Paint shops and small metalworking factories push racks of coated shelf parts by hand between booth, oven and packing. A full rack is hard to start and to stop. These shops need a low driverless vehicle that goes in under a rack cart and takes it along by itself, together with the cart. People also push the cart by hand and load it from two sides. Coated parts must not touch bare metal, and nothing that moves may catch a finger. The customer's own fitters look after the vehicle with hand tools.

The maker builds industrial trucks for such factories. It welds, machines and assembles in house, and has suppliers for castings, forgings, extrusions, mouldings, sheet work, gears, springs, printed parts, coating and electronics.

| Need | Target or limit |
|---|---|
| Volume | 200 sets a year |
| Load moved, cart included | 500 kg |
| Running time on one charge | 8 h at 240 W mean |
| Speed, loaded | 40 m/min |
| Vehicle over everything | 1,700 long, 750 wide, 550 high (mm); 200 kg |
| Cart over everything | 1,600 wide, 1,400 long, 1,800 high (mm); 75 kg |
| Rack | ten bays, each for parts 750 to 900 mm long, 400 mm deep, 150 mm high, 40 kg |
| Lowest loading surface | at most 280 mm above the floor |
| Floor | dry, indoors, 5 to 40 °C; steps of 5 mm, ramps of 2° |
| Cart parked off its mark | up to 12 mm any way |
| Customer's charging dock | 48 V, 32 A; two sprung shoes, 12 x 20 mm, 54 mm apart, 120 mm above the floor, landing within 8 mm, 100 N each |
| People in the path | stop for them, standing or lying (ISO 3691-4) |

**Design reasoning**

## What 500 kg asks of the wheels

Vehicle and load come to about 670 kg. A 2° ramp takes 670 x 9.81 x sin 2° = 229 N, rolling at 2% takes 131 N, and a start at 0.5 m/s² takes 335 N: about 700 N in all. As the worst case I take all 434 kg of work on one side of the rack and 60 mm off its middle, well above its rating. That puts about 2.3 kN on a single drive wheel.

## Carry the cart or tow it

| Choice | Taken | Rejected, and why |
|---|---|---|
| Taking the cart | lift it on a deck | Tow pin: unloaded drive wheels carry an estimated 350 N each, so grip is 0.6 x 700 = 420 N. Ramp and rolling already use 360 N. |
| Steering | two driven wheels | One steered wheel: a 150 mm wheel leaves 16 mm under the lowered deck pan for a steering bearing. |
| Lifting | one level screw and two rockers | Scissor: 500 mm arms starting 60 mm up need 5.1 / 0.12 = 42 kN. Four standing screws: nut 51, stroke 55 and bearings 27.5 make 134 mm, and there are 126.5. |
| Uneven floor | chassis on three pivots | Rigid front castors: a 5 mm step under one corner takes load off a drive wheel. |

## Fitting under the frame

The cart's castors and pads put its frame 200 mm above the floor and its tray mat at 244 mm. The lowered deck is at 170 mm and its centring cones reach 186 mm, so they pass 14 mm under the frame. The deck rises 30 mm to touch and 25 mm more to carry, a stroke of 55 mm. Whatever needs height (lidar, switches, controls) goes into a head that stays outside the cart.

## Two identical drives

Each wheel has a 1.27 N m servo, a 10:1 planetary reducer and a 20:60 spur stage. That gives 38 N m, about 34 after losses, or 907 N from both wheels against the 700 needed. At 3,000 rpm the wheel turns at 100 rpm, which is 47 m/min. The reducer passes 12.7 N m of its 25 rated, and 38 of 45 at peak.

Motor and reducer are 200 mm long and reach 92 mm past the centre line. One therefore lies ahead of the axle and one behind, and both units use the same pieces. The pinion runs in two bearings of its own, each taking 12.7 / 0.015 / cos 20° / 2 = 450 N, so the reducer's shaft carries torque only. The gear case reaches into the wheel's dish. This puts the large bearing 34.5 mm from the tread's centre, where it takes 1.8 times the wheel load.

Turning on the spot needs up to an estimated 280 N m to swing the castors, as the front ones stand 769 mm ahead of the axle. That is 54 N m a wheel, above rated and below the 95 peak. It takes 725 N at each tread. A full rack 60 mm off centre would leave the lighter wheel about 0.9 kN, or 540 N of grip, and the stiffest turns would begin as an arc. The rack therefore stands on the cart's middle: each wheel carries 1.09 + 0.35 = 1.44 kN and grips with 864 N. It needs 725 / 0.6 = 1.21 kN. With the support triangle's 116 mm from the next section, a load more than 116 x (1.44 - 1.21) / 1.09 = 24 mm off centre still begins these turns as an arc. With only the head's side of the rack full, each wheel carries about 0.77 kN and grips with 0.46, so these turns fail there too. The wheels must carry more, as the 5 mm step asks too; whether the front castors must also swing more easily has to be worked out, then tested.

## Keeping the drive wheels down

On each side a drive wheel and a rear castor share a bogie. Its pivot is 150 mm behind the axle and 246 mm ahead of the castor, so the wheel takes 246/396 = 62% of the pivot's load. With a centred load the pivots carry 72% of it. Each drive wheel gets 0.72 x 0.62 x 4,905 / 2 = 1.09 kN, plus about 0.35 of its own.

Both front castors hang on a cross beam that rocks ±2° on the centre line. With the castors swung outward and at their rating of 2,450 N, the beam sees 2,450 x 197 / 6,840 = 71 MPa at its eye, and its 12 mm shelves 2,450 x 75 / 2,016 = 91 MPa where they leave it.

The price is roll. At the cart's middle the support triangle is only 161.5 x 659/919 = 116 mm to each side, and 83 mm with only the head's side of the rack full.

## One screw, four posts

A rocker's lift arms and drive arms are all 55 mm long and stand at 90° to each other, so the pull equals the lifted load at every height: 4.9 kN plus 0.2 for the deck. With friction I allow 5.9 kN. The 20 x 5 screw then needs 5,900 x 0.005 / (2π x 0.9) = 5.2 N m, about 0.55 at the motor. It lifts at 25 mm/s. Two tie bars drive the rear rocker, and rollers push up the four posts.

The aluminium deck grows more than the steel floor, so the 29.7 mm posts run in 30 mm bushes. Spread evenly, the load bends the 8 mm deck to 74 MPa beside the wheel notches. If it all came through the two cones, the stress would be 157 MPa. A skirt runs 3 mm inside the body through the whole stroke and keeps fingers out.

The cones are 44 mm wide at the foot and 12 mm at the tip, so the funnels catch them 16 mm off centre. One funnel is slotted to forgive pitch errors. Both sit 200 mm from the cart's middle, so the cart fits either way round.

## A rack loaded from both sides

Five levels of arms on two uprights make ten bays, with supports 630 mm apart. An arm of 40 x 20 x 1.2 tube carries half a bay: 196 N x 226 mm / 958 mm³ = 46 MPa. Rubber strips cover the arms' upper faces and tips, and the uprights' faces toward the bays.

## Pieces at 200 sets a year

| Pieces | Material | Process, and what it asks |
|---|---|---|
| Floor, castor beam, bogies | S355 | laser-cut, welded; seats and bores finished after welding |
| Walls, ribs, head back, spine | S235 | laser-cut, bent where needed |
| Gear cases, lift stands, cheeks, pivot fork | aluminium 6061 | milled; related bores in one set-up |
| Gears, wheel shafts, posts, link pins | 42CrMo4 | turned, hardened, ground; gears hobbed |
| Rocker shafts; arms, tie bars | S355 | turned; laser-cut |
| Screw housing, nut block | C45 | milled |
| Wheel centres; tyres | 6061; polyurethane | turned; moulded on, so the rim needs keys |
| Deck; pan | 6061; 5052 | laser-cut; pan bent |
| Head shell; cover | DC01; ABS | laser, roll and bend; vacuum-formed with 3° draft |
| Lamp lenses | polycarbonate | injection-moulded, straight pull |
| Charging block; contacts | acetal; copper | milled |
| Cart frame; tray | S235 tube; DC01 | sawn, welded; laser-cut and bent |
| Cart sockets; linings | acetal; EPDM | milled; cut from sheet |

Servos, reducers, ball screw, bearings, castors, batteries, drives, lidar and safety relay are bought.

## Power, cables and stopping

Two 24 V, 50 Ah modules in series sit beside the tie bars, one on each side and each with a 40 A fuse. Cables that cross a tie bar pass under it, and grommets line the looms' holes in the cross walls. Stop buttons, the lidar, a tail sensor and a tail contact edge feed the safety relay.

## Assembly and service

The chassis is welded, its seats are milled in one plane, and it is coated. Castor beam, drives and lift are built on the bench, lowered with their dowels into the floor's holes and bolted from below. Head, batteries, lids and deck follow. A wheel comes off by six screws, reached through a plugged hole in the side wall. The head cover comes off alone by four screws.

## Check against the brief

| Target | Verdict |
|---|---|
| 200 a year | processes chosen for it; not costed |
| 500 kg | lift and straight driving met by calculation; the stiffest turns on the spot missed with an off-centre load, as they begin as an arc, and with a head-side load, as both drive wheels slip; floor, chassis twist and deck to be load-tested |
| 8 h | met by calculation: 2 x 24 x 50 / 240 = 10.0 h on new cells, and still 8.0 h when they hold 80%. That leaves nothing for the cold, so a run at 5 °C has to set when cells are replaced. Modules of 40 Ah would give 8.0 h when new and no reserve; at the same width and height these are 330 x 10 / 40 = 83 mm longer, and so is the body |
| 40 m/min | met, 47 |
| Vehicle | size met, 1,583 x 642 x 465 mm; about 170 kg, to be weighed |
| Cart | size met, 1,390 x 1,210 x 1,550 mm with handle and swung castors; about 66 kg by its pieces, to be weighed |
| Rack | met, 193 mm between arms, 447 mm deep; at 40 kg a bay the arms see 46 MPa and, with one side full, the uprights 5 x 196 x 246 / 4,414 = 55, of S235's 235 |
| Loading surface | met, 244 mm |
| Coated parts | met: they lie on rubber, and the steel around them is painted |
| Cart by hand | handle and two open sides as drawn; force to start a full rack to be measured; the castors lack brakes, which they need to stand still for loading |
| Hand tools | met for wheels, head cover and batteries, all behind socket-head screws; removing a drive or the lift is still to be tried |
| 5 mm step | to be tested: it takes up to 1.0° of the beam's 2°, and the rest must cover the chassis's twist; both front castors at once need about 1.3 kN, above rated drive force; with only the head's side full they need about 1.2 from a standstill and the drive wheels grip with 0.9, so these must carry more |
| 2° ramp | met with the body level, as the front glides drop 10.6 of 16 mm; the rest allows about 1.0° of lean over the line from the front pivot to a rear one, so a one-sided load that leans the body 2° onto its stops scrapes, and the front corners must sit 6 mm higher; to be tested with the rack centred |
| 5 to 40 °C | post play allows for it; free fall of the deck to be tested |
| 12 mm off its mark | caught up to 16 mm; sliding under full load to be tested |
| Dock | landing met; contacts 30 x 42 mm, needed 28 x 36. The 32 A breaker has no margin: what it holds in a warm head has to be checked, or a larger one fitted |
| Fingers | met round the deck, 3 to 4 mm gap and under 8 at the rear corners; missed between deck and cart frame, where the rising deck closes a 30 mm gap that a hand can reach at the tail, through the 183 mm between head and cart, and from under the cart's sides. Contact strips must lie where the cart's frame lands on the deck, and stop the lift at any touch before the cart is seated; strips that bear the load have to be found and tested |
| People | standing: missed with the standard's upright test piece, 400 mm high, and to be tested with people. Lying ahead: missed, as the lidar's window starts 413 mm up. A second safety scanner must look out of the nose well below 200 mm; its room beside the charging contacts has to be found. |

Three more weak spots remain. A load centred much more than 115 mm to one side leans the body onto its stops, so a full rack takes curves slowly. The computer lowers the speed there, and the speed monitor compares both wheels and stops the vehicle above the limit. A tilt test with all parts at one end has to set that limit before release. The castor wells are open, which limits the vehicle to dry floors. The lift has no hand crank. It needs one, usable under a cart, to free a caught hand. The lift motor ends in its encoder, inside the head, so where a crank can turn the screw has to be worked out.

## Still to change: deck, nose, crank, wheel load and cart brakes

None of these changes is in the model that follows. All of them hold up its release.

design.py (build123d, millimetres) builds the pieces and their assembly, and ends with product, the parts list, where each made piece names the folder of its shop programs. Its other words: bodies: what moves as one, the first standing still; joins: how the copies of a body hold; joints: a tree, each at 0 in the pose drawn; stops: copies that meet at the end of a range; loops: pins that close a linkage; couples: gears, screws, belts and cables; followers: pushed along until they touch; rolls: how it runs on the floor; springs: their two ends; cables: drawn only; order: each copy with the way it comes from, and how far; show: about six seconds of the product at work; along: threaded on before the wire is fixed; carries: the load of its use; yearly: how many are made in a year; spec: the ratings, loads, sizes and flows of such a product; drives: what moves each axis; tools: tool points with their payload; unit: two parts of one bought reducer or screw; tolerances: datums, sizes and fits that matter, by piece. Part 1 of 5:

FILE: design.py
"""Low under-ride AGV with a lifting deck, and the rack cart that it carries. It drives toward -y; y = 0 is the back of the head."""
import functools
import math
from collections import namedtuple

from build123d import *


UP, DOWN, LEFT, RIGHT, BACK, FRONT = (0, 0, 1), (0, 0, -1), (1, 0, 0), (-1, 0, 0), (0, 1, 0), (0, -1, 0)
SIDES = (1, -1)
ON_BASE = (Align.CENTER, Align.CENTER, Align.MIN)
Holes = namedtuple("Holes", "kind d spots way depth blind pitch point", defaults=(False, None, 140))  # kind: drill, ream, tap or sink


def sin(angle):
    return math.sin(math.radians(angle))


def cos(angle):
    return math.cos(math.radians(angle))


def tan(angle):
    return math.tan(math.radians(angle))


def grid(xs, ys, z=0):
    return [(x, y, z) for x in xs for y in ys]


def ring(d, count, z=0, start=0, about=(0, 0)):
    return [(about[0] + d / 2 * cos(start + 360 * k / count), about[1] + d / 2 * sin(start + 360 * k / count), z) for k in range(count)]


def spot(place, point=(0, 0, 0)):
    return tuple((place * Pos(*point)).position)


def facing(point, way):
    """A place whose z axis points this way."""
    return Plane(point, z_dir=way).location


# Metric fasteners
PITCH = {3: 0.5, 4: 0.7, 5: 0.8, 6: 1, 8: 1.25, 10: 1.5, 12: 1.75}
CLEAR = {3: 3.4, 4: 4.5, 5: 5.5, 6: 6.6, 8: 9, 10: 11, 12: 13}
KEY = {3: 2.5, 4: 3, 5: 4, 6: 5, 8: 6, 10: 8}
CAP_HEAD = {3: 5.5, 4: 7, 5: 8.5, 6: 10, 8: 13}
BUTTON_HEAD = {4: 7.6, 5: 9.5, 6: 10.5, 8: 14, 10: 17.5}
SUNK_HEAD = 2.24
LEAD_IN, PRESS = 0.5, 0.02  # chamfer of a seat; interference of a pressed ring or dowel
EDGE_BREAK, SHELL_BREAK = 0.4, 0.3  # on the cut edges that a hand can meet, and on those of the head's shell
CLINCH = {4: (5.4, 7.9, 2), 5: (6.4, 8.7, 2), 6: (8.7, 11, 4)}  # shank, body, height

# Body
CLEARANCE, FLOOR_T = 20, 6
BASE = CLEARANCE + FLOOR_T
PAD_DEEP, PAD_MARGIN, PAD_R = 1, (7, 1), 10.5  # seats that are milled into the welded floor, all in one plane, by a long 20 mm cutter
SEATED, FLOOR_DOWEL_PLAY = BASE - PAD_DEEP, 0.1
BODY_HALF, BODY_TOP, WALL_T, WALL_LIP = 245, 172, 3, 18
BODY_END = 1313
INNER = BODY_HALF - WALL_T
LID_Z, LID_T, LID_HALF, LID_END = 152.5, 1.5, 219, 1302
SKIRT_ROOM_Z = 109  # beside the lids the body is free down to here, for the deck's skirt
BULKHEAD_Y, PARTITION_Y = (0, 732), 315
NOTCH_HALF, BULKHEAD_NOTCH_HALF, NOTCH_Z = 70, 90, 72  # the bulkhead's notch also passes the nut of the cutter that mills the seats
TAB_W, TAB_L, TAB_HOLE, BULKHEAD_TAB_X = 24, 28, 19, 170
LID_SPLIT = PARTITION_Y - TAB_L - 1  # the rear lid is screwed down at both ends of the batteries
GROMMET_X, GROMMET_Z, GROMMET_D = 128, 130, 30
CHANNEL_GROMMET, TIE_SLOT = (20, 90), (44, 100)  # in the partition: x and z of the grommets, inner edge and floor of the tie bars' slots
RIB_T, RIB_TOP, FLOOR_RIB_Y, FLOOR_RIB_HALF = 6, 82, (1025, 1153), (197, 158)  # every rib and wall leaves 6 mm or more to a seat, for its 3 mm fillet welds
CROSS_RIB_TOP, FRONT_RIB_HALF, FRONT_RIB_TOP = 108, 145, 78  # the ribs behind and ahead of the front wells
WELL, WELL_D = 142, 138  # castor wells
LASHING_Y, EARTH_Y, SIDE_HOLE_Z = (62, 96), 231, 56
Castor = namedtuple("Castor", "d width height trail plate holes race crown")
AGV_CASTOR = Castor(75, 36, 100, 29, (84, 84), (62, 62), 50, 3)
CASTOR_X = (168, 158)
CASTOR_Y = (WALL_T + WELL / 2, BODY_END - WALL_T - WELL / 2)
CASTOR_PLATE_T = 3
EDGE_Z, EDGE_L, EDGE_DEEP, EDGE_HOLE_X = 55, 430, 25, 224  # contact edge on the tail
EYE_Z, EYE_WINDOW, EYE_HOLE_X = 92, (64, 18), 42  # tail sensor

# Drive units. Their own frame: z along the axle from the centre plane, y up, the motor toward -x
AXLE_Y, WHEEL_D, WHEEL_W, TRACK, TREAD = 843, 150, 50, 386, 7.5
RIM_RIB, RIM_KEYS = (14, 1.5), (12, 8, 5)  # width and height of the ring that keeps the tyre on; number, diameter and depth of the holes that drive it
MODULE, PINION_TEETH, GEAR_TEETH, BACKLASH, PINION_DROP = 1.5, 20, 60, 0.1, 6.5
CENTRES = MODULE * (PINION_TEETH + GEAR_TEETH) / 2
PINION_AT = (-CENTRES * cos(PINION_DROP), -CENTRES * sin(PINION_DROP))
GEAR_PHASE, PINION_PHASE = PINION_DROP + 180 / GEAR_TEETH, PINION_DROP  # a pinion tooth stands in a gap of the gear
CASE_Z, CASE_T, CASE_END, COVER_END, CASE_HALF, CASE_R = 120, 44, 100, -99, 55, 12
HUB_D, HUB_END = 78, 55  # the case reaches into the wheel's dish, to carry the wheel bearing near the tyre
GEAR_ROOM, GEAR_ROOM_D, PINION_ROOM_D, BEARING_WAY_D, GEAR_W = 22, 98, 48, 72, 18
GEAR_HUB_D, GEAR_HUB_L, GEAR_SHOULDER_D = 42, 30, 31  # its shoulders touch the inner rings only
COVER_T, COVER_RECESS, COVER_RECESS_D, END_FLOAT, REDUCER_SEAT, REDUCER_ROOM_D = 20, 18, 40, 0.3, 12, 61
CASE_SCREWS = [(45, 45), (45, -45), (-90, 45), (-90, -45), (-38, 45)]
CASE_DOWELS, DOWEL_D, DOWEL_L, DOWEL_PLAY = [(-68, 45), (29, -47)], 5, 20, 0.04
END_SCREWS, END_DOWELS = grid((-33, 33), (11, 33)), grid((-20, 20), (CASE_T / 2,))  # y and z on both ends of the case, so that it serves left and right
AXLE_D = 25
Bearing = namedtuple("Bearing", "d width inner")  # outside diameter, width, and the outside of the inner ring
WHEEL_BEARING, COVER_BEARING, PINION_BEARING = Bearing(62, 17, 36.6), Bearing(47, 12, 32), Bearing(37, 7, 28.8)  # ball bearings 6305, 6005 and 6805
BEARING_SEAT, FLOATING_SEAT, PINION_SEAT = WHEEL_BEARING.d - PRESS, COVER_BEARING.d + PRESS / 2, PINION_BEARING.d + PRESS / 2
COVER_SEAT, AXLE_SEAT, GEAR_BORE = COVER_BEARING.width + END_FLOAT, AXLE_D + PRESS / 2, AXLE_D + 2 * PRESS
PINION_SEAT_L = PINION_BEARING.width + END_FLOAT / 2
PINION_SHOULDER_D, PINION_RELIEF_D, PINION_RELIEF, PINION_PLAY = 28, 33, 2, 0.06  # the play in its bore keeps the tooth force off the reducer's shaft
SEAL_BORE, SEAL_D, SEAL_W = 35, 52, 7  # DIN 3760
FLANGE_Z, FLANGE_D, FLANGE_T, FLANGE_PCD, PILOT_D, PILOT_L, WEB_T, DISH_D = 57, 65, 10, 50, 30, 4, 10, 106
AXLE_KEY, AXLE_KEY_DEEP, AXLE_KEY_HUB = (20, 8, 7), 4, 3.3  # DIN 6885
AXLE_WASHER = (31, 5.5, 6)  # diameter, thickness, screw
WHEEL_WELL = (85, CASE_END + 4)  # inner edge, and half its length
DRIVER_HOLE_D, DRIVER_HOLE_Z = 20, (WHEEL_D - FLANGE_PCD) / 2  # each wheel screw in turn is reached through the side wall here

# Bogies. On each side a drive wheel and the rear castor share a beam that rocks on a low pivot, so the wheel takes
# 246 / 396 of whatever the pivot carries. The pivots lie behind the middle of the rack's rear arms, so a full load on those leaves the nose down.
# Their own frame, on the left: x as in the vehicle, y and z from the pivot
PIVOT_Y, PIVOT_Z, PIVOT_D, PIVOT_BUSH, SWING = 993, 60, 20, (20, 23, 21.5, 30), 2.5
BOGIE_T, WEB_X, BEAM_OUT = 15, 105, 218
BOGIE_FACE = AXLE_Y + CASE_END - PIVOT_Y
BOGIE_TAIL = CASTOR_Y[1] - PIVOT_Y
BOGIE_LOW, BOGIE_HIGH, BOGIE_FLANGE_HALF, WEB_END, WEB_TOP = -25, 40, 43, 25, 20
BOGIE_SHELF_T, BOGIE_SHELF_X, BOGIE_SHELF_Z, ROD_X, ROD_HOLE = 10, 46, AGV_CASTOR.height - PIVOT_Z, 66, 18
PIVOT_X, PIVOT_PLAY = (WEB_X + BEAM_OUT) / 2, 0.5
PIVOT_BLOCK = (BEAM_OUT - WEB_X - 2 * BOGIE_T - (PIVOT_BUSH[1] - PIVOT_D) - 2 * PIVOT_PLAY, 44, PIVOT_Z + 22 - SEATED)
PIVOT_FOOT_PAIR = (-14, 14)
PIVOT_FEET, PIVOT_DOWELS = grid((-28, 28), PIVOT_FOOT_PAIR), grid((-33, 33), (0,))
SPRING_D, SPRING_WIRE, SPRING_FITTED, SPRING_FREE, SPRING_COILS = 36, 3, AGV_CASTOR.height - BASE, 108, 7
ROD_D, ROD_L, ROD_CAP = 12, 101, (36, 4)
DROOP_BUFFER, BUMP_BUFFER = (30, 6), (25, 63)

# Both front castors share a cross beam that rocks on the centre line, on the same pin and bushes as a bogie. So the chassis stands on three pivots,
# and an uneven floor takes no load from a drive wheel
CASTOR_BEAM_T, CASTOR_BEAM_H, CASTOR_BEAM_HALF, CASTOR_BEAM_EYE, CASTOR_BEAM_SWING = 20, 54, 122, 36, 2
SHELF_X, SHELF_T = 78, 12
HEEL_X, HEEL_RAMP, THROAT_Z = (78, 96), 6, (-5, 25)  # its heels land on the floor plate at the ends of the swing; above them it slants out over the castors' wheels
PIVOT_EAR_T, PIVOT_SOLE_T, SLEEVE_D, SLEEVE_PLAY = 20, 6, 40, 0.2

# Servo motor, 60 mm frame, and its planetary reducer
FRAME, MOTOR_PCD, MOTOR_PILOT, MOTOR_SHAFT, MOTOR_FLANGE = 60, 70, 50, 14, 8
STATOR_L, BRAKE_L, ENCODER_L = 82, 31, 22
REDUCER_L, REDUCER_PCD, REDUCER_PILOT, OUTPUT_D, OUTPUT_COLLAR, OUTPUT_L, OUTPUT_KEY, REDUCTION = 65, 52, 40, 14, 9, 30, 5, 10
COLLAR_D, REDUCER_PILOT_L = 17, 3
POWER_PLUG, SIGNAL_PLUG, PLUG_H = 44, 74, 14  # from the motor's flange

# Lift
STROKE, OVERRUN, ARM, ARM_T, ARM_HUB, ARM_EYE = 55, 1, 55, 10, 23, 14
RISE = math.degrees(math.asin(STROKE / 2 / ARM))
ROCKER_Y, ROCKER_Z, ROCKER_D, ROCKER_COLLAR_D, JOURNAL_D = (188, 1065), 71, 30, 35, 25
ROCKER_BUSH, GUIDE_BUSH, LINK_BUSH = (25, 28, 16.5, 35), (30, 34, 30), (16, 18, 12, 24)
GUIDE_SEAT = GUIDE_BUSH[1] - 2 * PRESS
POST_X, POST_OFFSET, POST_D, FOOT_D, FOOT_T = 180, 52, 30, 38, 6
POST_PLAY = 0.3  # in the bush: the aluminium deck grows more than the steel floor, and still has to fall by its own weight
POST_SCREWS = grid((0,), (-7.5, 7.5))  # two screws off the axis: the post can't turn with either
ROLLER_D, ROLLER_W, STUD_D, STUD_L, STUD_WASHER = 32, 14, 12, 25, 2.5  # cam follower KR32
FOOT_Z = ROCKER_Z + STROKE / 2 + ROLLER_D / 2
STAND_FRONT, STAND_BACK, STAND_T, STAND_HEAD_T, PORTAL, PORTAL_R = -30, 99, 18, 44, (22, 82), 8.5
PORTAL_TOP = FOOT_Z + FOOT_T + OVERRUN
STAND_FEET, STAND_DOWELS, STAND_LID_HOLES = (-12, 3, 90.5), (-24, 16), (-18, 89)
SWITCH_Z = (FOOT_Z + 2, FOOT_Z + FOOT_T / 2 - STROKE)  # one sees a post's foot when the deck is up, the other when it is down
ROCKER_HALF, JOURNAL_L, LIFT_ARM_X = POST_X - STAND_T / 2 - 1.7, 21, 150
BLOCK_W, BLOCK_H, BLOCK_T = 76, 48, 30
DRIVE_ARM_X = BLOCK_W / 2 + 1.6
TIE_X, TIE_W = DRIVE_ARM_X + LINK_BUSH[2] + 0.2, 16
LINK_PIN_L, SHANK_D, SHANK_L, LINK_PIN_HEAD, SPACER_D = 25.5, 14, 19, (22, 4), 26
TIE_L = ROCKER_Y[1] - ROCKER_Y[0]
SCREW_Z, NUT_Y = ROCKER_Z + ARM * cos(RISE), ROCKER_Y[0] - STROKE / 2
SCREW_D, LEAD, SCREW_L, NUT_D, NUT_L, NUT_FLANGE, NUT_FLANGE_T, NUT_FLATS, NUT_PCD = 20, 5, 122, 36, 51, 58, 10, 44, 47
TAPER_BORE, TAPER_D, TAPER_W, TAPER_CUP, TAPER_GAP = 15, 35, 11.75, 10, 4  # taper roller bearing 30202
TAPER_SEAT = TAPER_D - PRESS
HOUSING_Y, HOUSING_L, HOUSING_W, HOUSING_H, HOUSING_BORE, TRUNNION_Y = 34, 88, 88, 56, 40, 64
MOTOR_PLATE_T, MOTOR_PLATE_SCREWS = 10, grid((-37, 37), (-21, 21))
CHEEK_T, CHEEK_FOOT, CHEEK_BOSS, CHEEK_FEET, CHEEK_DOWELS = 22, (-52, 72), 18, (-40, -16, 60), (-28, 44)
ARCH_ROOM = 6  # the cheeks straddle the castor beam, so far clear of it
CHEEK_X = HOUSING_W / 2 + 1.4
DECK_TOP, DECK_T, PAN_T, MAT_T, DECK_HALF, DECK_Y = 225, 8, 2, 2, 218, (4, 1301)
DECK_Z = DECK_TOP - MAT_T - PAN_T - DECK_T
SKIRT_GAP = 3  # all round, to the walls' lips and the tail plate: no finger goes in
PAN_HALF, PAN_END, SKIRT_Z = BODY_HALF - WALL_LIP - SKIRT_GAP, BODY_END - WALL_T - SKIRT_GAP, BODY_TOP - 4  # raised, the skirt still ends under the lips
PAN_CORNER = 2 * PAN_T + 0.5  # the skirts end so far short of the rear corners
WIPER_BORE, WIPER_D, WIPER_T = POST_D - POST_PLAY - 0.1, 52, 3
PIN_D, PIN_H, PIN_FROM_MIDDLE = 44, 16, 200  # cones of 45 degrees
SEAT_SWITCH_X, SEAT_SWITCH = 25, (12, 30)  # it sees the cart's middle beam only when that lies on the mat

# Head
HEAD_HALF, NOSE, NOSE_R, NOSE_TURN, NOSE_FLAT, BEVEL_Y = 300, 245, 990, 16, 14, -163
NOSE_Y = NOSE_R - NOSE
CORNER = (NOSE_R * sin(NOSE_TURN) + NOSE_FLAT * cos(NOSE_TURN), NOSE_Y - NOSE_R * cos(NOSE_TURN) + NOSE_FLAT * sin(NOSE_TURN))
SHELL_T, RETURN_X, RETURN_HOLE_X, RETURN_HOLE_Z = 1.5, 258, 274, (50, 175, 300)
BROW_Z, CHEEK_Z, CREST_Z, RAMP_Y, SEAM = 322, 312, 338, (-137, -92), 0.5
GLIDE_D, GLIDE_T, GLIDE_AT = 30, 4, (268, -186)  # under the front corners
LAMP_TURN, LAMP_LOW, LAMP_HIGH, LAMP_HALF, LAMP_SLANT = 12, 283, 305, 55, 22
LAMP_BOARD, LAMP_BOSS_X, LAMP_DEEP, LENS_WALL, LENS_DRAFT = (112, 20), 46, 13, 2.5, 1
VENT_Y, VENT_L, VENT_W, VENT_Z, VENT_PITCH, VENTS = -94, 54, 6, 238, 16, 5
INLET_AT, INLET_D, PORT_AT, PORT_D = (-103, 169), 22, (-60, 168), 12
ISOLATOR_AT, ISOLATOR_D, RELEASE_AT = (-75, 140), 50, (-135, 140)  # on the right side
CHARGE_Z, CHARGE_BLOCK, CONTACT, CONTACT_X, CHARGE_SCREWS = 120, (112, 66, 17), (30, 42, 10), 27, grid((-49, 49), (-25, 25))
CONTACT_STEM = (10, 24)  # it passes through the block, so that the lug is clamped on copper
LUG_X, LUG_L, LUG_T, LUG_Z, LUG_HOLE_Z, LUG_HOLE_PITCH = 180, 70, 14, (319, 357), 328, 44
COVER_WALL, COVER_DRAFT, COVER_FOOT, COVER_TOP, COVER_R = 3, 3, 300, 400, 7
BROW_TOP, BROW_BACK, SHOULDER_Z, PLATEAU_HALF = 352, 38, 374, 230
SHELF_Z, POCKET, POCKET_DRAFT = 369, [(215, -300), (360, -300), (360, -5), (215, -115)], 30
CHANNEL_Z, CHANNEL_W, CHANNEL_Y = 390, 150, -100
LIDAR_Y, LIDAR_HOLE, BOSS_Z, BOSS_TOP, BOSS_FOOT, BOSS_DRAFT = -175, (82, 82, 9), 345, 412, (128, 124), 10
LIDAR_BOX, LIDAR_BOX_H, LIDAR_D, LIDAR_WINDOW_D, LIDAR_TOP, LIDAR_SCREWS = 76, 75, 78, 64, 465, grid((-30, 30), (-30, 30))
BUTTON_X, STOP_Y, START_Y, BUTTON_D = 262, -178, -142, 16
BACK_T, BACK_NOTCH, BACK_SCREWS = 4, (152, 160), [(x, z) for x in (-200, 200) for z in (45, 128)]
SPINE_W, SPINE_T, SPINE_Y, SPINE_TOP, SPINE_FOOT, SPINE_LIP, SPINE_HOLE_X = 130, 3, -227, 336, 36, 45, 45
SPINE_FOOT_Y, SPINE_LIP_Z = SPINE_Y + 24, SPINE_TOP - 28

# Electrics
BATTERY, BATTERY_FEET, BATTERY_FOOT_D = (152, 413, 122.5), grid((-55, 55), (-140, 140)), 12
BATTERY_AT = (143, (PARTITION_Y + BULKHEAD_Y[1]) / 2)
BATTERY_STRAP, BATTERY_STRAP_Y = (110, 20, 2.5), 130  # two carrying straps lie flat on its top
BATTERY_PAD, BATTERY_PAD_T = (120, 150), 6  # soft foam, squeezed to 4 by the lid
CLIP_D, CLIP_W, CLIP_T, CLIP_HOLE_X, CLIP_END, CLIP_X, CLIP_Z = 8, 10, 1.2, 12, 17, (110, 190), 100  # P-clips of the tail's two cables
DUCT, DUCT_Y, DUCT_Z = (12, 14), (-8, 1281), 158  # their duct, under the left wall's lip
DRIVER, DRIVER_AT, LIFT_DRIVER_AT, DRIVER_SCREWS = (84, 78, 34), (80, 264), (-8, 235), [(-47, 0, 0), (47, 0, 0)]  # the wheels' drives on the floor, the lift's on the head's back
COMPUTER, COMPUTER_AT, COMPUTER_SCREWS = (140, 110, 52), (-170, -105), grid((-77, 77), (-40, 40))
CONTACTOR_AT, CONTACTOR_SCREWS = [(x, -135) for x in (92, 165, 240)], [(0, -34, 0), (0, 34, 0)]
FUSE_X, BUSBAR_AT, FUSE_SCREWS = 14, (-58, -140), [(0, -44, 0), (0, 44, 0)]
BOARD, BOARD_AT, BOARD_SCREWS, BOARD_T, BOARD_R, STANDOFF_L = (150, 100), (-150, 245), grid((-70, 0, 70), (-45, 45)), 1.6, 2, 12
RAIL_AT, RAIL_L, RAIL_SCREWS = (155, 250), 200, [(-94, 0, 0), (94, 0, 0)]  # EN 60715 top-hat rail, 35 x 7.5
MONITOR, RELAY, CONVERTER, PRECHARGER, BREAKER = (22.5, 96, 100), (45, 96, 100), (40, 96, 92), (22.5, 90, 80), (18, 82, 68)  # width, height, depth
MODULE_X = (-75.5, -41, 2, 34, 55, 74)
EAR_T, RAIL_W, RAIL_H = 4, 35, 7.5
ANTENNA_D, ANTENNA_H, ANTENNA_AT = 48, 16, (-30, -70)
SPEAKER_D, SPEAKER_DEEP, EYE_BOX, SWITCH_OUT, SWITCH_IN = 66, 20, (100, 26, 24), 8, 26

# Terminals and sockets, each in the frame of its unit
# A battery's sockets face the channel between the two. All are sunk in its case and touch-proof, so nothing live passes the tie bars when it is lifted out
POLE_D, POLE_DEEP, POLE_CATCH, POLE_PLUG, SIGNAL_SOCKET = 10, 14, 0.4, (16, 18), (10, 4)  # diameter and length of a plug's grip, and of a signal socket
POLES = {name: (-BATTERY[0] / 2, y, 69) for name, y in dict(plus=-35, minus=35).items()}
SIGNALS = {name: (SIGNAL_SOCKET[1] - BATTERY[0] / 2, y, 50) for name, y in dict(bus_in=-85, bus_out=85, aux=0).items()}
BATTERY_PORTS = {**{name: (x - POLE_PLUG[1], y, z) for name, (x, y, z) in POLES.items()}, **SIGNALS}
FUSE_PORTS = dict(a=(0, 22, 42), b=(0, -22, 42))
DRIVER_PORTS = {name: (*at, DRIVER[2] + 10) for name, at in dict(plus=(-28, -28), minus=(-12, -15), bus=(10, -22), safe=(28, -9), io=(12, -2), speed=(-26, 2), motor=(0, 12), encoder=(-20, 26), earth=(30, 28)).items()}
COMPUTER_PORTS = {name: (22 * k - 55, 0, COMPUTER[2] + 8) for k, name in enumerate(("speaker", "port", "board", "supply", "lidar", "antenna"))}
CONTACTOR_PORTS = dict(a=(-13, 0, 68), b=(13, 0, 68), coil=(0, 18, 62), mirror=(0, -18, 62))
BUSBAR_PORTS = {name: (0, 27 - 18 * k, 34) for k, name in enumerate(("battery", "drives", "controls", "charging"))}
RELAY_PORTS = {name: (x, s * RELAY[1] / 2, 25 + 20 * k) for x, s, row in ((-11, 1, ("board", "scanner", "right", "left")), (11, 1, ("supply", "reset", "release", "precharge")),
                                                                         (11, -1, ("edge", "eye", "pilot")), (-11, -1, ("drives", "coil", "mirror", "halt"))) for k, name in enumerate(row)}
MONITOR_PORTS = {name: (0, s * MONITOR[1] / 2, 25 + 20 * k) for s, row in ((1, ("relay", "high", "low")), (-1, ("left", "right"))) for k, name in enumerate(row)}
CONVERTER_PORTS = {name: (x, s * CONVERTER[1] / 2, z) for name, x, s, z in (("plus", 10, 1, 40), ("out", -8, 1, 25), ("minus", 0, -1, 75), ("remote", -8, 1, 78))}
PRECHARGER_PORTS = dict(feed=(0, PRECHARGER[1] / 2, 65), coil=(0, PRECHARGER[1] / 2, 45), load=(0, -PRECHARGER[1] / 2, 60))
BREAKER_PORTS = dict(feed=(0, -BREAKER[1] / 2, 40), load=(0, BREAKER[1] / 2, 40))
ISOLATOR_PORTS = dict(a=(-12, 0, -44), b=(12, 0, -44))
BOARD_PORTS = {name: (22 * k - 55, y, BOARD_T) for y, row in ((38, (None, "right lamp", "left lamp", "start", "relay", "supply")), (-38, ("computer", "coil", "high", "low", "drives", "battery")))
               for k, name in enumerate(row) if name}
LUG_BARREL, BUTTON_DEEP, INLET_DEEP, PORT_DEEP = (11, 18), 32, 30, 16

# Cart; z from the underside of its frame
TUBE, TUBE_WALL, RACK_WALL, TUBE_R = 40, 1.5, 2.5, 3
CART_W, CART_L, CART_Y, LIFTED = 1140, 1100, 733, 25
PIN_Y = [CART_Y + s * PIN_FROM_MIDDLE for s in (-1, 1)]  # so the cart seats either way round
TRAY_X, TRAY_W, TRAY_H, TRAY_T, LINER_T = 0, 700, 55, 1.5, 2
TRAY_CORNER = 2 * TRAY_T + 0.5  # the corners are left open by this much, and welded
RACK_HALF, RACK_TOP = 315, 1325
LEVELS, LEVEL_Z, LEVEL_PITCH, RACK_ARM_L, RACK_ARM_H, RACK_ARM_WALL, RACK_ARM_RISE = 5, 230, 219, 452, 20, 1.2, 5
STRIP_W, STRIP_T, STRIP_START, STRIP_RETURN, UPRIGHT_STRIP_L = 36, 3, 6, 100, 192  # an arm's strip goes round its tip, and back underneath
HANDLE_LEAN, HANDLE_L, HANDLE_HALF = 15, 740, 312
PAD, PAD_T, PAD_X, PAD_Y = (100, 110), 10, 518, 493
CART_CASTOR, CART_SWIVEL = Castor(150, 40, 190, 35, (100, 90), (80, 68), 56, 0), 10
CENTRE_RAIL_X, UPRIGHT_HOLE = 55, 50
SOCKET, SOCKET_Z, SOCKET_SLOT, SOCKET_SCREWS = (68, 80, 18), 1, 4, grid((-25, 25), (-31, 31))
SOCKET_PLATE, SOCKET_PLATE_T = (2 * CENTRE_RAIL_X - TUBE, 90), 6
PLUG_HEAD, PLUG_DEEP = 4, 13

# The work on the rack: nested shelf brackets, and beams
BRACKET, BRACKET_WING, NEST, NEST_RISE, NEST_Y, NEST_LEVELS = (870, 8, 48), (12, 370, 90), 9, (4.5, 12.5), 10, (0, 1, 2)
BEAM, BEAM_END, BEAM_X, BEAM_PITCH, BEAMS, BEAM_LEVEL = (750, 45, 55), (4, 100, 65), 30, 106, 4, 3

# Where things sit
HERE = Location()
DRIVES = [Pos(0, AXLE_Y, WHEEL_D / 2) * Rot(0, 0, turn) * Plane.YZ.location for turn in (0, 180)]
CASES = [p * Pos(0, 0, CASE_Z) for p in DRIVES]
BOGIE = Pos(0, PIVOT_Y, PIVOT_Z)
PIVOT_BLOCKS = [Pos(s * PIVOT_X, PIVOT_Y, SEATED) for s in SIDES]
CASTOR_BEAM, PIVOT_FORK = Pos(0, CASTOR_Y[0], PIVOT_Z), Pos(0, CASTOR_Y[0], SEATED)
SPRING_FEET = [Pos(s * ROD_X, CASTOR_Y[1], BASE) for s in SIDES]
SCREW_AXIS = Plane((0, 0, SCREW_Z), x_dir=RIGHT, z_dir=BACK).location  # z runs back along the ball screw, y is up
GEAR_MOTORS = [*(p * Pos(*PINION_AT, -REDUCER_SEAT) for p in CASES), SCREW_AXIS * Pos(0, 0, HOUSING_Y - MOTOR_PLATE_T)]
MOTORS = [p * Pos(0, 0, -REDUCER_L) for p in GEAR_MOTORS]
SCREW_SHOULDER = SCREW_AXIS * Pos(0, 0, HOUSING_Y + HOUSING_L)
TAPERS = [SCREW_SHOULDER * Pos(0, 0, -TAPER_W), SCREW_SHOULDER * Pos(0, 0, -TAPER_W - TAPER_GAP) * Rot(180, 0, 0)]
ROCKERS = [Pos(0, y, ROCKER_Z) * Plane.YZ.location for y in ROCKER_Y]
ROLLERS = [p * Rot(0, 0, RISE) * Pos(ARM, 0, s * (LIFT_ARM_X + ARM_T + STUD_WASHER)) * Rot(90 - 90 * s, 0, 0) for p in ROCKERS for s in SIDES]
LINK_PINS = [Pos(0, y - STROKE / 2, SCREW_Z) * facing((0, 0, 0), (s, 0, 0)) for y in ROCKER_Y for s in SIDES]
TRUNNIONS = [facing((0, TRUNNION_Y, SCREW_Z), (s, 0, 0)) for s in SIDES]
STAND_AT = [(s * POST_X, y) for y in ROCKER_Y for s in SIDES]
POSTS = [Pos(x, y + POST_OFFSET) for x, y in STAND_AT]
SWITCHES = [facing((-POST_X, ROCKER_Y[0] + STAND_BACK, z), BACK) for z in SWITCH_Z]
CASTORS = [Pos(s * x, y, AGV_CASTOR.height) * Rot(0, 0, -90) for x, y in zip(CASTOR_X, CASTOR_Y) for s in SIDES]
BULKHEADS, PARTITION = [Pos(0, y) for y in BULKHEAD_Y], Pos(0, PARTITION_Y) * Rot(0, 0, 180)
SHELVES = [Pos(0, CASTOR_Y[0]) * Rot(0, 0, turn) for turn in (0, 180)]
RIB_Y = WALL_T + WELL + RIB_T / 2
BATTERIES = [Pos(0, BATTERY_AT[1], BASE) * Rot(0, 0, turn) * Pos(BATTERY_AT[0], 0) for turn in (0, 180)]
FUSES = [Pos(FUSE_X, BATTERY_AT[1] + BATTERY_PORTS["plus"][1] - FUSE_PORTS["a"][1], BASE), Pos(0, BATTERY_AT[1] + BATTERY_PORTS["minus"][1], BASE) * Rot(0, 0, -90)]
COMPUTER_PLACE, BUSBAR_PLACE, *CONTACTORS = (Pos(*at, BASE) for at in (COMPUTER_AT, BUSBAR_AT, *CONTACTOR_AT))
HEAD_BACK = Plane.XZ.location  # x across, y up, z forward from the back of the head
DRIVERS = [*(Pos(s * DRIVER_AT[0], DRIVER_AT[1], BASE) for s in SIDES), HEAD_BACK * Pos(*LIFT_DRIVER_AT, BACK_T)]
BOARD_PLACE, RAIL_PLACE = HEAD_BACK * Pos(*BOARD_AT, STANDOFF_L), HEAD_BACK * Pos(*RAIL_AT, BACK_T)
MONITOR_PLACE, RELAY_PLACE, CONVERTER_PLACE, PRECHARGER_PLACE, *BREAKERS = (RAIL_PLACE * Pos(x, 0) for x in MODULE_X)
CHARGE_PLACE = HEAD_BACK * Pos(0, CHARGE_Z, -SPINE_Y)
CHARGE_LUGS = [CHARGE_PLACE * Pos(s * CONTACT_X, 0) * Rot(0, 0, 90 - 90 * s) * Rot(180, 0, 0) for s in SIDES]
SPEAKER_PLACE = facing((HEAD_HALF - SHELL_T, VENT_Y, VENT_Z), RIGHT)
EARTH_BOLTS = [facing((s * BODY_HALF, EARTH_Y, SIDE_HOLE_Z), (s, 0, 0)) for s in SIDES]
LAMPS = [Pos(0, NOSE_Y) * Rot(0, 0, s * LAMP_TURN) * Pos(0, -NOSE_R) for s in SIDES]
LAMP_BOARDS = [p * Pos(0, LAMP_DEEP + BOARD_T, (LAMP_LOW + LAMP_HIGH) / 2) * Plane.XZ.location for p in LAMPS]
LIDAR_PLACE, ANTENNA_PLACE = Pos(0, LIDAR_Y, SPINE_TOP), Pos(*ANTENNA_AT, SPINE_TOP)
BUTTONS = [Pos(s * BUTTON_X, y, SHELF_Z) for y in (STOP_Y, START_Y) for s in SIDES]
INLET_PLACE, PORT_PLACE = (Pos(HEAD_HALF, *at) * Plane.YZ.location for at in (INLET_AT, PORT_AT))
ISOLATOR_PLACE, RELEASE_PLACE = (Plane((-HEAD_HALF, *at), x_dir=FRONT, z_dir=RIGHT).location for at in (ISOLATOR_AT, RELEASE_AT))
TAIL = Plane((0, BODY_END, 0), x_dir=RIGHT, z_dir=BACK).location
CART = Pos(0, CART_Y, DECK_TOP)
TRAY = CART * Pos(TRAY_X, 0, TUBE)
RACK_ARMS = [CART * Pos(TRAY_X + s * RACK_HALF, 0, LEVEL_Z + k * LEVEL_PITCH) * Rot(0, 0, turn) * Pos(0, TUBE / 2) * Rot(RACK_ARM_RISE, 0, 0)
             for turn in (0, 180) for s in SIDES for k in range(LEVELS)]
HANDLE = CART * Pos((CART_W - TUBE) / 2, 0, TUBE) * Rot(0, HANDLE_LEAN, 0)
PADS = [CART * Pos(s * PAD_X, t * PAD_Y, -PAD_T) for s in SIDES for t in SIDES]
CART_CASTORS = [p * Rot(0, 0, 90) for p in PADS]
CART_FORKS = [p * Rot(0, 0, CART_SWIVEL) for p in CART_CASTORS]
RACK_X = [TRAY_X + s * RACK_HALF for s in SIDES]
HANDLE_LEGS = [HANDLE * Pos(0, s * HANDLE_HALF) for s in SIDES]
WHEELS = [p * Rot(0, 0, GEAR_PHASE) for p in CASES]
PINIONS = [p * Pos(*PINION_AT) * Rot(0, 0, PINION_PHASE) for p in CASES]
OUTPUTS = [*(p * Pos(0, 0, -REDUCER_SEAT) for p in PINIONS), GEAR_MOTORS[2]]
NUT_PLACE = SCREW_AXIS * Pos(0, 0, NUT_Y)
FLIP = Rot(180, 0, 0)


def spots(places, points):
    return [spot(p, q) for p in places for q in points]


def at_level(points, z):
    return [(p[0], p[1], z) for p in points]


def castor_holes(castor, z=0):
    return grid(*((-size / 2, size / 2) for size in castor.holes), z)


CHEEK_AT = [(s * (CHEEK_X + CHEEK_T / 2), TRUNNION_Y) for s in SIDES]
PIVOT_SCREW_AT, PIVOT_DOWEL_AT = spots(PIVOT_BLOCKS, PIVOT_FEET), spots(PIVOT_BLOCKS, PIVOT_DOWELS)
PIVOT_L = BEAM_OUT - WEB_X
FORK_FEET, FORK_DOWELS = (grid(xs, [s * (PIVOT_L - PIVOT_EAR_T) / 2 for s in SIDES]) for xs in (PIVOT_FOOT_PAIR, (0,)))
FORK_SCREW_AT, FORK_DOWEL_AT = spots([PIVOT_FORK], FORK_FEET), spots([PIVOT_FORK], FORK_DOWELS)
ROD_SCREW_AT = [spot(p) for p in SPRING_FEET]
LIFT_SCREW_AT = [(x, y + foot) for x, y in STAND_AT for foot in STAND_FEET] + [(x, y + foot) for x, y in CHEEK_AT for foot in CHEEK_FEET]
LIFT_DOWEL_AT = [(x, y + foot) for x, y in STAND_AT for foot in STAND_DOWELS] + [(x, y + foot) for x, y in CHEEK_AT for foot in CHEEK_DOWELS]
BATTERY_PADS = [p * Pos(0, 0, LID_Z - BASE - BATTERY_PAD_T) for p in BATTERIES]
CLIPS = [Plane((x, BODY_END - WALL_T, CLIP_Z), x_dir=DOWN, z_dir=FRONT).location for x in CLIP_X]
BULKHEAD_TABS, PARTITION_TABS = ([(s * (x + TAB_W / 2), TAB_HOLE, LID_Z) for s in SIDES] for x in (BULKHEAD_TAB_X, NOTCH_HALF))
TAB_SCREW_AT = spots(BULKHEADS, BULKHEAD_TABS) + spots([PARTITION], PARTITION_TABS)
EDGE_SCREW_AT = [(s * EDGE_HOLE_X, EDGE_Z, 0) for s in SIDES]
SPINE_SCREW_AT = [(s * SPINE_HOLE_X, SPINE_FOOT_Y) for s in SIDES]
UNIT_SCREW_AT = spots(DRIVERS[:2], DRIVER_SCREWS) + spots(FUSES, FUSE_SCREWS) + spots([COMPUTER_PLACE], COMPUTER_SCREWS) + spots(CONTACTORS, CONTACTOR_SCREWS) + spots([BUSBAR_PLACE], FUSE_SCREWS)
LID_SCREW_AT = [(x, y + hole) for x, y in STAND_AT for hole in STAND_LID_HOLES] + TAB_SCREW_AT
RETURN_SCREW_AT = [(s * RETURN_HOLE_X, z) for s in SIDES for z in RETURN_HOLE_Z]
LUG_SCREW_AT = [(s * LUG_X + t * LUG_HOLE_PITCH / 2, LUG_HOLE_Z) for s in SIDES for t in SIDES]


# Features that many pieces share
def half_section(points):
    """The half section of a round piece, from (radius, z) points."""
    with BuildSketch(Plane.XZ) as section:
        with BuildLine():
            Polyline(*points, close=True)
        make_face()
    return section.sketch


def rounded(points, plane=Plane.XY):
    """A closed outline from (x, y) or (x, y, corner radius) points."""
    with BuildSketch(plane) as outline:
        with BuildLine():
            Polyline(*[p[:2] for p in points], close=True)
        make_face()
        for p in points:
            if len(p) > 2:
                fillet(outline.vertices().sort_by_distance((p[0], p[1], 0))[0], p[2])
    return outline.sketch


def bent(points, t, radii, plane=Plane.XY):
    """The section of a sheet whose outer face follows the points; it lies to their left, and turns left round the inside radii."""
    corners = [Vector(*p) for p in points]
    ways = [(b - a).normalized() for a, b in zip(corners, corners[1:])]
    normals = [Vector(-w.Y, w.X) for w in (ways[0], *ways, ways[-1])]
    inside = [c + (a + b) * (t / (1 + a.dot(b))) for c, a, b in zip(corners, normals, normals[1:])]
    with BuildSketch(plane) as section:
        with BuildLine():
            FilletPolyline(*corners, radius=[r + t for r in radii])
            FilletPolyline(*inside, radius=list(radii))
            Line(corners[0], inside[0])
            Line(corners[-1], inside[-1])
        make_face()
    return section.sketch


def core(holes):
    """The drill that makes these holes."""
    return round(holes.d - (holes.pitch or PITCH[holes.d]), 1) if holes.kind == "tap" else CLEAR[holes.d] if holes.kind == "sink" else holes.d


def drilled_depth(holes):
    """A blind thread is drilled three pitches deeper."""
    return holes.depth + 3 * PITCH[holes.d] if holes.kind == "tap" and holes.blind else holes.depth


def drilled(h):
    """The half section of one of a table's holes."""
    r, deep = core(h) / 2, drilled_depth(h)
    mouth = {"tap": [(h.d / 2, 0), (h.d / 2, h.depth), (r, h.depth)], "sink": [(SUNK_HEAD * h.d / 2, 0), (r, SUNK_HEAD * h.d / 2 - r)]}.get(h.kind, [(r, 0)])
    wall = mouth[:2] if h.kind == "tap" and not h.blind else [*mouth, (r, deep)]
    return [(0, 0), *wall, (0, deep + (r / tan(h.point / 2) if h.blind else 0))]


def drill(*tables):
    """Cuts each table's holes into the piece being built."""
    for h in tables:
        with Locations(*[facing(p, h.way) for p in h.spots]):
            add(turned(drilled(h)), mode=Mode.SUBTRACT)


def block(x, y, z, mode=Mode.ADD):
    """Adds or cuts a box between two x, two y and two z."""
    with Locations((min(x), min(y), min(z))):
        Box(abs(x[1] - x[0]), abs(y[1] - y[0]), abs(z[1] - z[0]), align=Align.MIN, mode=mode)


def disc(d, z0, z1, at=(0, 0), mode=Mode.ADD):
    """Adds or cuts an upright cylinder between two heights."""
    with Locations((at[0], at[1], min(z0, z1))):
        Cylinder(d / 2, abs(z1 - z0), align=ON_BASE, mode=mode)


def stub(d, length, points, way, mode=Mode.ADD):
    """Adds or cuts cylinders that start at the points and run this way."""
    with Locations(*[facing(p, way) for p in points]):
        Cylinder(d / 2, length, align=ON_BASE, mode=mode)


def hexagon(flats, z):
    with BuildSketch(Plane.XY.offset(z)) as shape:
        RegularPolygon(flats / 2, 6, major_radius=False)
    return shape.sketch


def plate(width, height, r=0, at=(0, 0), plane=Plane.XY):
    with BuildSketch(plane) as shape:
        with Locations(at):
            RectangleRounded(width, height, r) if r else Rectangle(width, height)
    return shape.sketch


def turned(profile):
    with BuildPart() as piece:
        revolve(half_section(profile), Axis.Z)
    return piece.part


def sleeve(bore, outside, z0, z1, edge=0):
    """The half section of a ring, with its outer edges broken."""
    r, big = bore / 2, outside / 2
    rim = [(big - edge, z0), (big, z0 + edge), (big, z1 - edge), (big - edge, z1)] if edge else [(big, z0), (big, z1)]
    return [(r, z0), *rim, (r, z1)]


# Chassis: one weldment of laser-cut plate
FLOOR_TAPS = Holes("tap", 5, at_level(UNIT_SCREW_AT, FLOOR_T), DOWN, FLOOR_T)
FLOOR_DOWELS = Holes("ream", DOWEL_D + FLOOR_DOWEL_PLAY, at_level(PIVOT_DOWEL_AT + LIFT_DOWEL_AT + FORK_DOWEL_AT, FLOOR_T - PAD_DEEP), DOWN, FLOOR_T - PAD_DEEP)
FLOOR_PADS = [plate(wide + 2 * PAD_MARGIN[0], back - front + 2 * PAD_MARGIN[1], PAD_R, (x, y + (front + back) / 2), Plane.XY.offset(FLOOR_T))
              for places, wide, (front, back) in ((STAND_AT, STAND_T, (STAND_FRONT, STAND_BACK)), (CHEEK_AT, CHEEK_T, CHEEK_FOOT),
                                                  ([spot(p)[:2] for p in PIVOT_BLOCKS], PIVOT_BLOCK[0], (-PIVOT_BLOCK[1] / 2, PIVOT_BLOCK[1] / 2)),
                                                  ([spot(PIVOT_FORK)[:2]], PIVOT_BLOCK[1], (-PIVOT_L / 2, PIVOT_L / 2))) for x, y in places]

def floor_blank():
    gap = SHELL_T + 2
    side, nose = HEAD_HALF - gap, NOSE_R - gap
    corner = (CORNER[0] - gap, NOSE_Y - math.sqrt(nose ** 2 - (CORNER[0] - gap) ** 2))
    with BuildPart() as floor:
        with BuildSketch():
            with BuildLine():
                Polyline(corner, (side, BEVEL_Y), (side, -9), (INNER, -9), (INNER, BODY_END), (-INNER, BODY_END), (-INNER, -9), (-side, -9), (-side, BEVEL_Y), (-corner[0], corner[1]))
                ThreePointArc((-corner[0], corner[1]), (0, gap - NOSE), corner)
            make_face()
            with Locations(*[spot(p)[:2] for p in CASTORS]):
                Circle(WELL_D / 2, mode=Mode.SUBTRACT)
            edge, half = WHEEL_WELL
            with Locations(*[(s * (edge + INNER / 2), AXLE_Y) for s in SIDES]):
                RectangleRounded(INNER, 2 * half, 8, mode=Mode.SUBTRACT)
        extrude(amount=FLOOR_T)
        drill(Holes("drill", CLEAR[8], at_level(PIVOT_SCREW_AT + ROD_SCREW_AT + LIFT_SCREW_AT + FORK_SCREW_AT, 0), UP, FLOOR_T),
              Holes("drill", CLEAR[6], at_level(SPINE_SCREW_AT, 0), UP, FLOOR_T), Holes("drill", BATTERY_FOOT_D + 1, at_level(spots(BATTERIES, BATTERY_FEET), 0), UP, FLOOR_T))
    return floor.part


def make_floor_plate():
    with BuildPart() as floor:
        add(floor_blank())
        chamfer(floor.faces().sort_by(Axis.Z)[0].outer_wire().edges(), EDGE_BREAK)
        for pad in FLOOR_PADS:
            extrude(pad, PAD_DEEP, DOWN, mode=Mode.SUBTRACT)
        drill(FLOOR_TAPS, FLOOR_DOWELS)
    return floor.part


def make_left_wall():
    with BuildPart() as wall:
        extrude(bent([(0, CLEARANCE), (0, BODY_TOP), (-WALL_LIP, BODY_TOP)], WALL_T, [WALL_T], Plane.XZ), BODY_END, BACK)
        drill(Holes("drill", CLEAR[6], [(0, y, SIDE_HOLE_Z) for y in (*LASHING_Y, EARTH_Y)], RIGHT, WALL_T), Holes("drill", DRIVER_HOLE_D, [(0, AXLE_Y, DRIVER_HOLE_Z)], RIGHT, WALL_T))
    return wall.part


def make_right_wall():
    with BuildPart() as wall:
        add(mirror(make_left_wall(), Plane.YZ, mode=Mode.PRIVATE))
    return wall.part


def cross_wall(tabs):
    with BuildPart() as wall:
        block((-INNER, INNER), (0, WALL_T), (BASE, SKIRT_ROOM_Z))
        block((-LID_HALF, LID_HALF), (0, WALL_T), (SKIRT_ROOM_Z, LID_Z))
        for x, _, _ in tabs:  # two tabs carry the lids
            block((x - TAB_W / 2 - WALL_T, x + TAB_W / 2 + WALL_T), (0, WALL_T), (LID_Z - 9, LID_Z), Mode.SUBTRACT)
            extrude(bent([(TAB_L, LID_Z), (0, LID_Z), (0, LID_Z - 9)], WALL_T, [WALL_T], Plane.YZ.offset(x)), TAB_W / 2, both=True)
        drill(Holes("drill", CLINCH[5][0], tabs, DOWN, WALL_T))
    return wall.part


def make_bulkhead():
    with BuildPart() as bulkhead:
        add(cross_wall(BULKHEAD_TABS))
        extrude(plate(2 * BULKHEAD_NOTCH_HALF, 2 * LID_Z, 10, (0, NOTCH_Z + LID_Z), Plane.XZ), WALL_T, BACK, mode=Mode.SUBTRACT)
        drill(Holes("drill", GROMMET_D, LANE_GROMMETS, BACK, WALL_T), Holes("drill", CLINCH[6][0], [(x, 0, z) for x, z in BACK_SCREWS], BACK, WALL_T))
    return bulkhead.part


LANE_GROMMETS, CHANNEL_GROMMETS = ([(s * x, 0, z) for s in SIDES] for x, z in ((GROMMET_X, GROMMET_Z), CHANNEL_GROMMET))


def make_partition():
    """Its grommets hold the cables between and below the tie bars."""
    inner, low = TIE_SLOT
    with BuildPart() as partition:
        add(cross_wall(PARTITION_TABS))
        for s in SIDES:
            extrude(plate(NOTCH_HALF - inner, 2 * LID_Z, 5, (s * (NOTCH_HALF + inner) / 2, low + LID_Z), Plane.XZ), WALL_T, BACK, mode=Mode.SUBTRACT)
        drill(Holes("drill", GROMMET_D, CHANNEL_GROMMETS, BACK, WALL_T))
    return partition.part


def floor_rib(half, top=RIB_TOP):
    with BuildPart() as rib:
        block((-half, half), (-RIB_T / 2, RIB_T / 2), (BASE, top))
    return rib.part


def make_floor_rib():
    return floor_rib(FLOOR_RIB_HALF[0])


def make_rear_rib():
    """It stands between the seats of the rear stands."""
    return floor_rib(FLOOR_RIB_HALF[1])


def make_front_rib():
    """It doubles the front bulkhead under its notch, where the castor beam's fork and the lift's cheeks pull on the floor."""
    return floor_rib(FRONT_RIB_HALF, FRONT_RIB_TOP)


def make_cross_rib():
    with BuildPart() as rib:
        block((-INNER, INNER), (-RIB_T / 2, RIB_T / 2), (BASE, CROSS_RIB_TOP))
        extrude(plate(2 * NOTCH_HALF, 2 * LID_Z, 10, (0, RIB_TOP + LID_Z), Plane.XZ), RIB_T, both=True, mode=Mode.SUBTRACT)
    return rib.part


CLIP_TAPS = Holes("tap", 4, [(-x, CLIP_Z - CLIP_HOLE_X, 0) for x in CLIP_X], DOWN, WALL_T)


def make_tail_plate():
    top = BODY_TOP - WALL_T
    with BuildPart() as tail:
        extrude(rounded([(-INNER, BASE), (INNER, BASE), (INNER, top, WALL_T), (-INNER, top, WALL_T)]), WALL_T, DOWN)
        block((WALL_LIP - BODY_HALF, BODY_HALF - WALL_LIP), (top, BODY_TOP), (-WALL_T, 0))
        extrude(plate(*EYE_WINDOW, 4, (0, EYE_Z)), WALL_T, DOWN, mode=Mode.SUBTRACT)
        drill(Holes("drill", CLEAR[4], [(s * EYE_HOLE_X, EYE_Z, 0) for s in SIDES], DOWN, WALL_T), Holes("drill", 10, [(0, EDGE_Z, 0)], DOWN, WALL_T),
              Holes("drill", CLINCH[5][0], EDGE_SCREW_AT, DOWN, WALL_T), CLIP_TAPS)
    return tail.part


def wheel_notches(half):
    """Cuts the room that the wheels rise into from the sketch being built."""
    with Locations(*[(s * half, AXLE_Y) for s in SIDES]):
        RectangleRounded(2 * (half - CASE_Z - CASE_T), 90, 8, mode=Mode.SUBTRACT)


def lid(front, back):
    with BuildPart() as sheet:
        with BuildSketch():
            with Locations((0, (front + back) / 2)):
                RectangleRounded(2 * LID_HALF, back - front, 3)
            wheel_notches(LID_HALF)
            with Locations(*[spot(p)[:2] for p in POSTS]):
                Circle(POST_D / 2 + 3, mode=Mode.SUBTRACT)
            with Locations((SEAT_SWITCH_X, CART_Y)):
                Circle(SEAT_SWITCH[0], mode=Mode.SUBTRACT)
            with Locations(*[p[:2] for p in LID_SCREW_AT]):
                Circle(CLEAR[6] / 2, mode=Mode.SUBTRACT)
        extrude(amount=LID_T)
    return sheet.part


def make_front_lid():
    return lid(1, LID_SPLIT - 1)


def make_rear_lid():
    return lid(LID_SPLIT, LID_END)


def make_battery_pad():
    return rubber_strip(*BATTERY_PAD, BATTERY_PAD_T)


# Drive unit. The gear case is packed with grease and closed with liquid sealant
CASE_OUTLINE = plate(2 * CASE_END, 2 * CASE_HALF, CASE_R)
CASE_TAPS = Holes("tap", 5, at_level(CASE_SCREWS, 0), UP, 12, True)
CASE_DOWEL_HOLES = Holes("ream", DOWEL_D - PRESS, at_level(CASE_DOWELS, 0), UP, 12, True)
END_HOLES = [[Holes(kind, d, [(s * CASE_END, y, z) for y, z, _ in points], (-s, 0, 0), deep, True)
              for kind, d, points, deep in (("tap", 8, END_SCREWS, 17), ("ream", DOWEL_D + DOWEL_PLAY, END_DOWELS, 10))] for s in SIDES]


def seat(d, z, depth, at=(0, 0)):
    """Cuts a bore from the face at z, with a lead-in; a negative depth goes down."""
    way = math.copysign(1, depth)
    with Locations((at[0], at[1], z)):
        add(turned([(0, 0), (d / 2 + LEAD_IN, 0), (d / 2, way * LEAD_IN), (d / 2, depth), (0, depth)]), mode=Mode.SUBTRACT)


def make_gear_case():
    with BuildPart() as case:
        extrude(CASE_OUTLINE, CASE_T, UP)
        disc(HUB_D, CASE_T, HUB_END)
        disc(GEAR_ROOM_D, 0, GEAR_ROOM, mode=Mode.SUBTRACT)
        disc(BEARING_WAY_D, GEAR_ROOM, GEAR_HUB_L, mode=Mode.SUBTRACT)
        seat(BEARING_SEAT, GEAR_HUB_L, WHEEL_BEARING.width)
        seat(SEAL_D, HUB_END, -HUB_END)
        disc(PINION_ROOM_D, 0, GEAR_ROOM, PINION_AT, Mode.SUBTRACT)
        seat(PINION_SEAT, GEAR_ROOM, PINION_SEAT_L, PINION_AT)
        disc(PINION_RELIEF_D, GEAR_ROOM, GEAR_ROOM + PINION_SEAT_L + PINION_RELIEF, PINION_AT, Mode.SUBTRACT)
        drill(CASE_TAPS, CASE_DOWEL_HOLES, *END_HOLES[0], *END_HOLES[1])
    return case.part


COVER_OUTLINE = plate(CASE_HALF - COVER_END, 2 * CASE_HALF, CASE_R, ((CASE_HALF + COVER_END) / 2, 0))
COVER_HOLES = Holes("drill", CLEAR[5], at_level(CASE_SCREWS, 0), DOWN, COVER_T)
COVER_DOWELS = Holes("ream", DOWEL_D + DOWEL_PLAY, at_level(CASE_DOWELS, 0), DOWN, COVER_T)
COVER_SINKS = Holes("sink", 5, ring(REDUCER_PCD, 4, 0, 45, PINION_AT), DOWN, REDUCER_SEAT)
PILOT_RECESS = REDUCER_PILOT_L + END_FLOAT


def make_gear_cover():
    with BuildPart() as cover:
        extrude(COVER_OUTLINE, COVER_T, DOWN)
        seat(FLOATING_SEAT, 0, -COVER_SEAT)  # this bearing's outer ring slides, so that the cover clamps nothing
        disc(COVER_RECESS_D, 0, -COVER_RECESS, mode=Mode.SUBTRACT)
        seat(PINION_SEAT, 0, -PINION_SEAT_L, PINION_AT)
        disc(PINION_RELIEF_D, 0, -COVER_T, PINION_AT, Mode.SUBTRACT)
        disc(REDUCER_ROOM_D, -REDUCER_SEAT, -COVER_T, PINION_AT, Mode.SUBTRACT)
        seat(REDUCER_PILOT, -REDUCER_SEAT, PILOT_RECESS, PINION_AT)
        drill(COVER_HOLES, COVER_DOWELS, COVER_SINKS)
    return cover.part


def teeth(count):
    """Involute spur teeth, 20 degrees, with one tooth on the x axis."""
    pitch = MODULE * count / 2
    base, tip, root = pitch * cos(20), pitch + MODULE, pitch - 1.25 * MODULE

    def flank(r, middle, side):
        roll = math.acos(min(base / r, 1))
        half = (math.pi * MODULE - BACKLASH) / 4 / pitch + tan(20) - math.radians(20) - math.tan(roll) + roll
        return r * math.cos(middle + side * half), r * math.sin(middle + side * half)

    with BuildSketch() as outline:
        with BuildLine():
            for k in range(count):
                middle, after = 2 * math.pi * k / count, 2 * math.pi * (k + 1) / count
                low = max(base, root + 0.3)
                for side in SIDES:
                    Line(flank(root, middle, side), flank(low, middle, side))
                    ThreePointArc(*[flank(r, middle, side) for r in (low, pitch, tip)])
                RadiusArc(flank(tip, middle, -1), flank(tip, middle, 1), -tip)
                RadiusArc(flank(root, middle, 1), flank(root, after, -1), -root)
        make_face()
    return outline.sketch


GEAR_FACE = ((GEAR_ROOM - GEAR_W) / 2, (GEAR_ROOM + GEAR_W) / 2)
GEAR_BLANK = [(GEAR_BORE / 2 + LEAD_IN, 0), (GEAR_SHOULDER_D / 2, 0), (GEAR_SHOULDER_D / 2, GEAR_FACE[0]), (MODULE * (GEAR_TEETH + 2) / 2, GEAR_FACE[0]), (MODULE * (GEAR_TEETH + 2) / 2, GEAR_FACE[1]),
              (GEAR_HUB_D / 2, GEAR_FACE[1]), (GEAR_HUB_D / 2, GEAR_HUB_L - 1), (GEAR_SHOULDER_D / 2, GEAR_HUB_L - 1), (GEAR_SHOULDER_D / 2, GEAR_HUB_L),
              (GEAR_BORE / 2 + LEAD_IN, GEAR_HUB_L), (GEAR_BORE / 2, GEAR_HUB_L - LEAD_IN), (GEAR_BORE / 2, LEAD_IN)]
# The pinion is a sleeve that runs in two bearings of its own, so the reducer's shaft carries torque only. It is the same from both ends
PINION_ENDS, PINION_BORE, PINION_MOUTH = (-PINION_BEARING.width, GEAR_ROOM + PINION_BEARING.width), OUTPUT_D + PINION_PLAY, (COLLAR_D + 1, 5)
PINION_HALF = [(PINION_BORE / 2, PINION_ENDS[0] + PINION_MOUTH[1] + LEAD_IN), (PINION_BORE / 2 + LEAD_IN, PINION_ENDS[0] + PINION_MOUTH[1]), (PINION_MOUTH[0] / 2, PINION_ENDS[0] + PINION_MOUTH[1]),
               (PINION_MOUTH[0] / 2, PINION_ENDS[0]), (AXLE_SEAT / 2 - LEAD_IN, PINION_ENDS[0]), (AXLE_SEAT / 2, PINION_ENDS[0] + LEAD_IN), (AXLE_SEAT / 2, 0),
               (PINION_SHOULDER_D / 2, 0), (PINION_SHOULDER_D / 2, 1), (MODULE * (PINION_TEETH + 2) / 2, 1)]
PINION_BLANK = PINION_HALF + [(r, GEAR_ROOM - z) for r, z in PINION_HALF[::-1]]
GEAR_KEYWAY, PINION_KEYWAY = (AXLE_KEY[1], AXLE_D / 2 + AXLE_KEY_HUB), (OUTPUT_KEY, OUTPUT_D / 2 + 2.3)
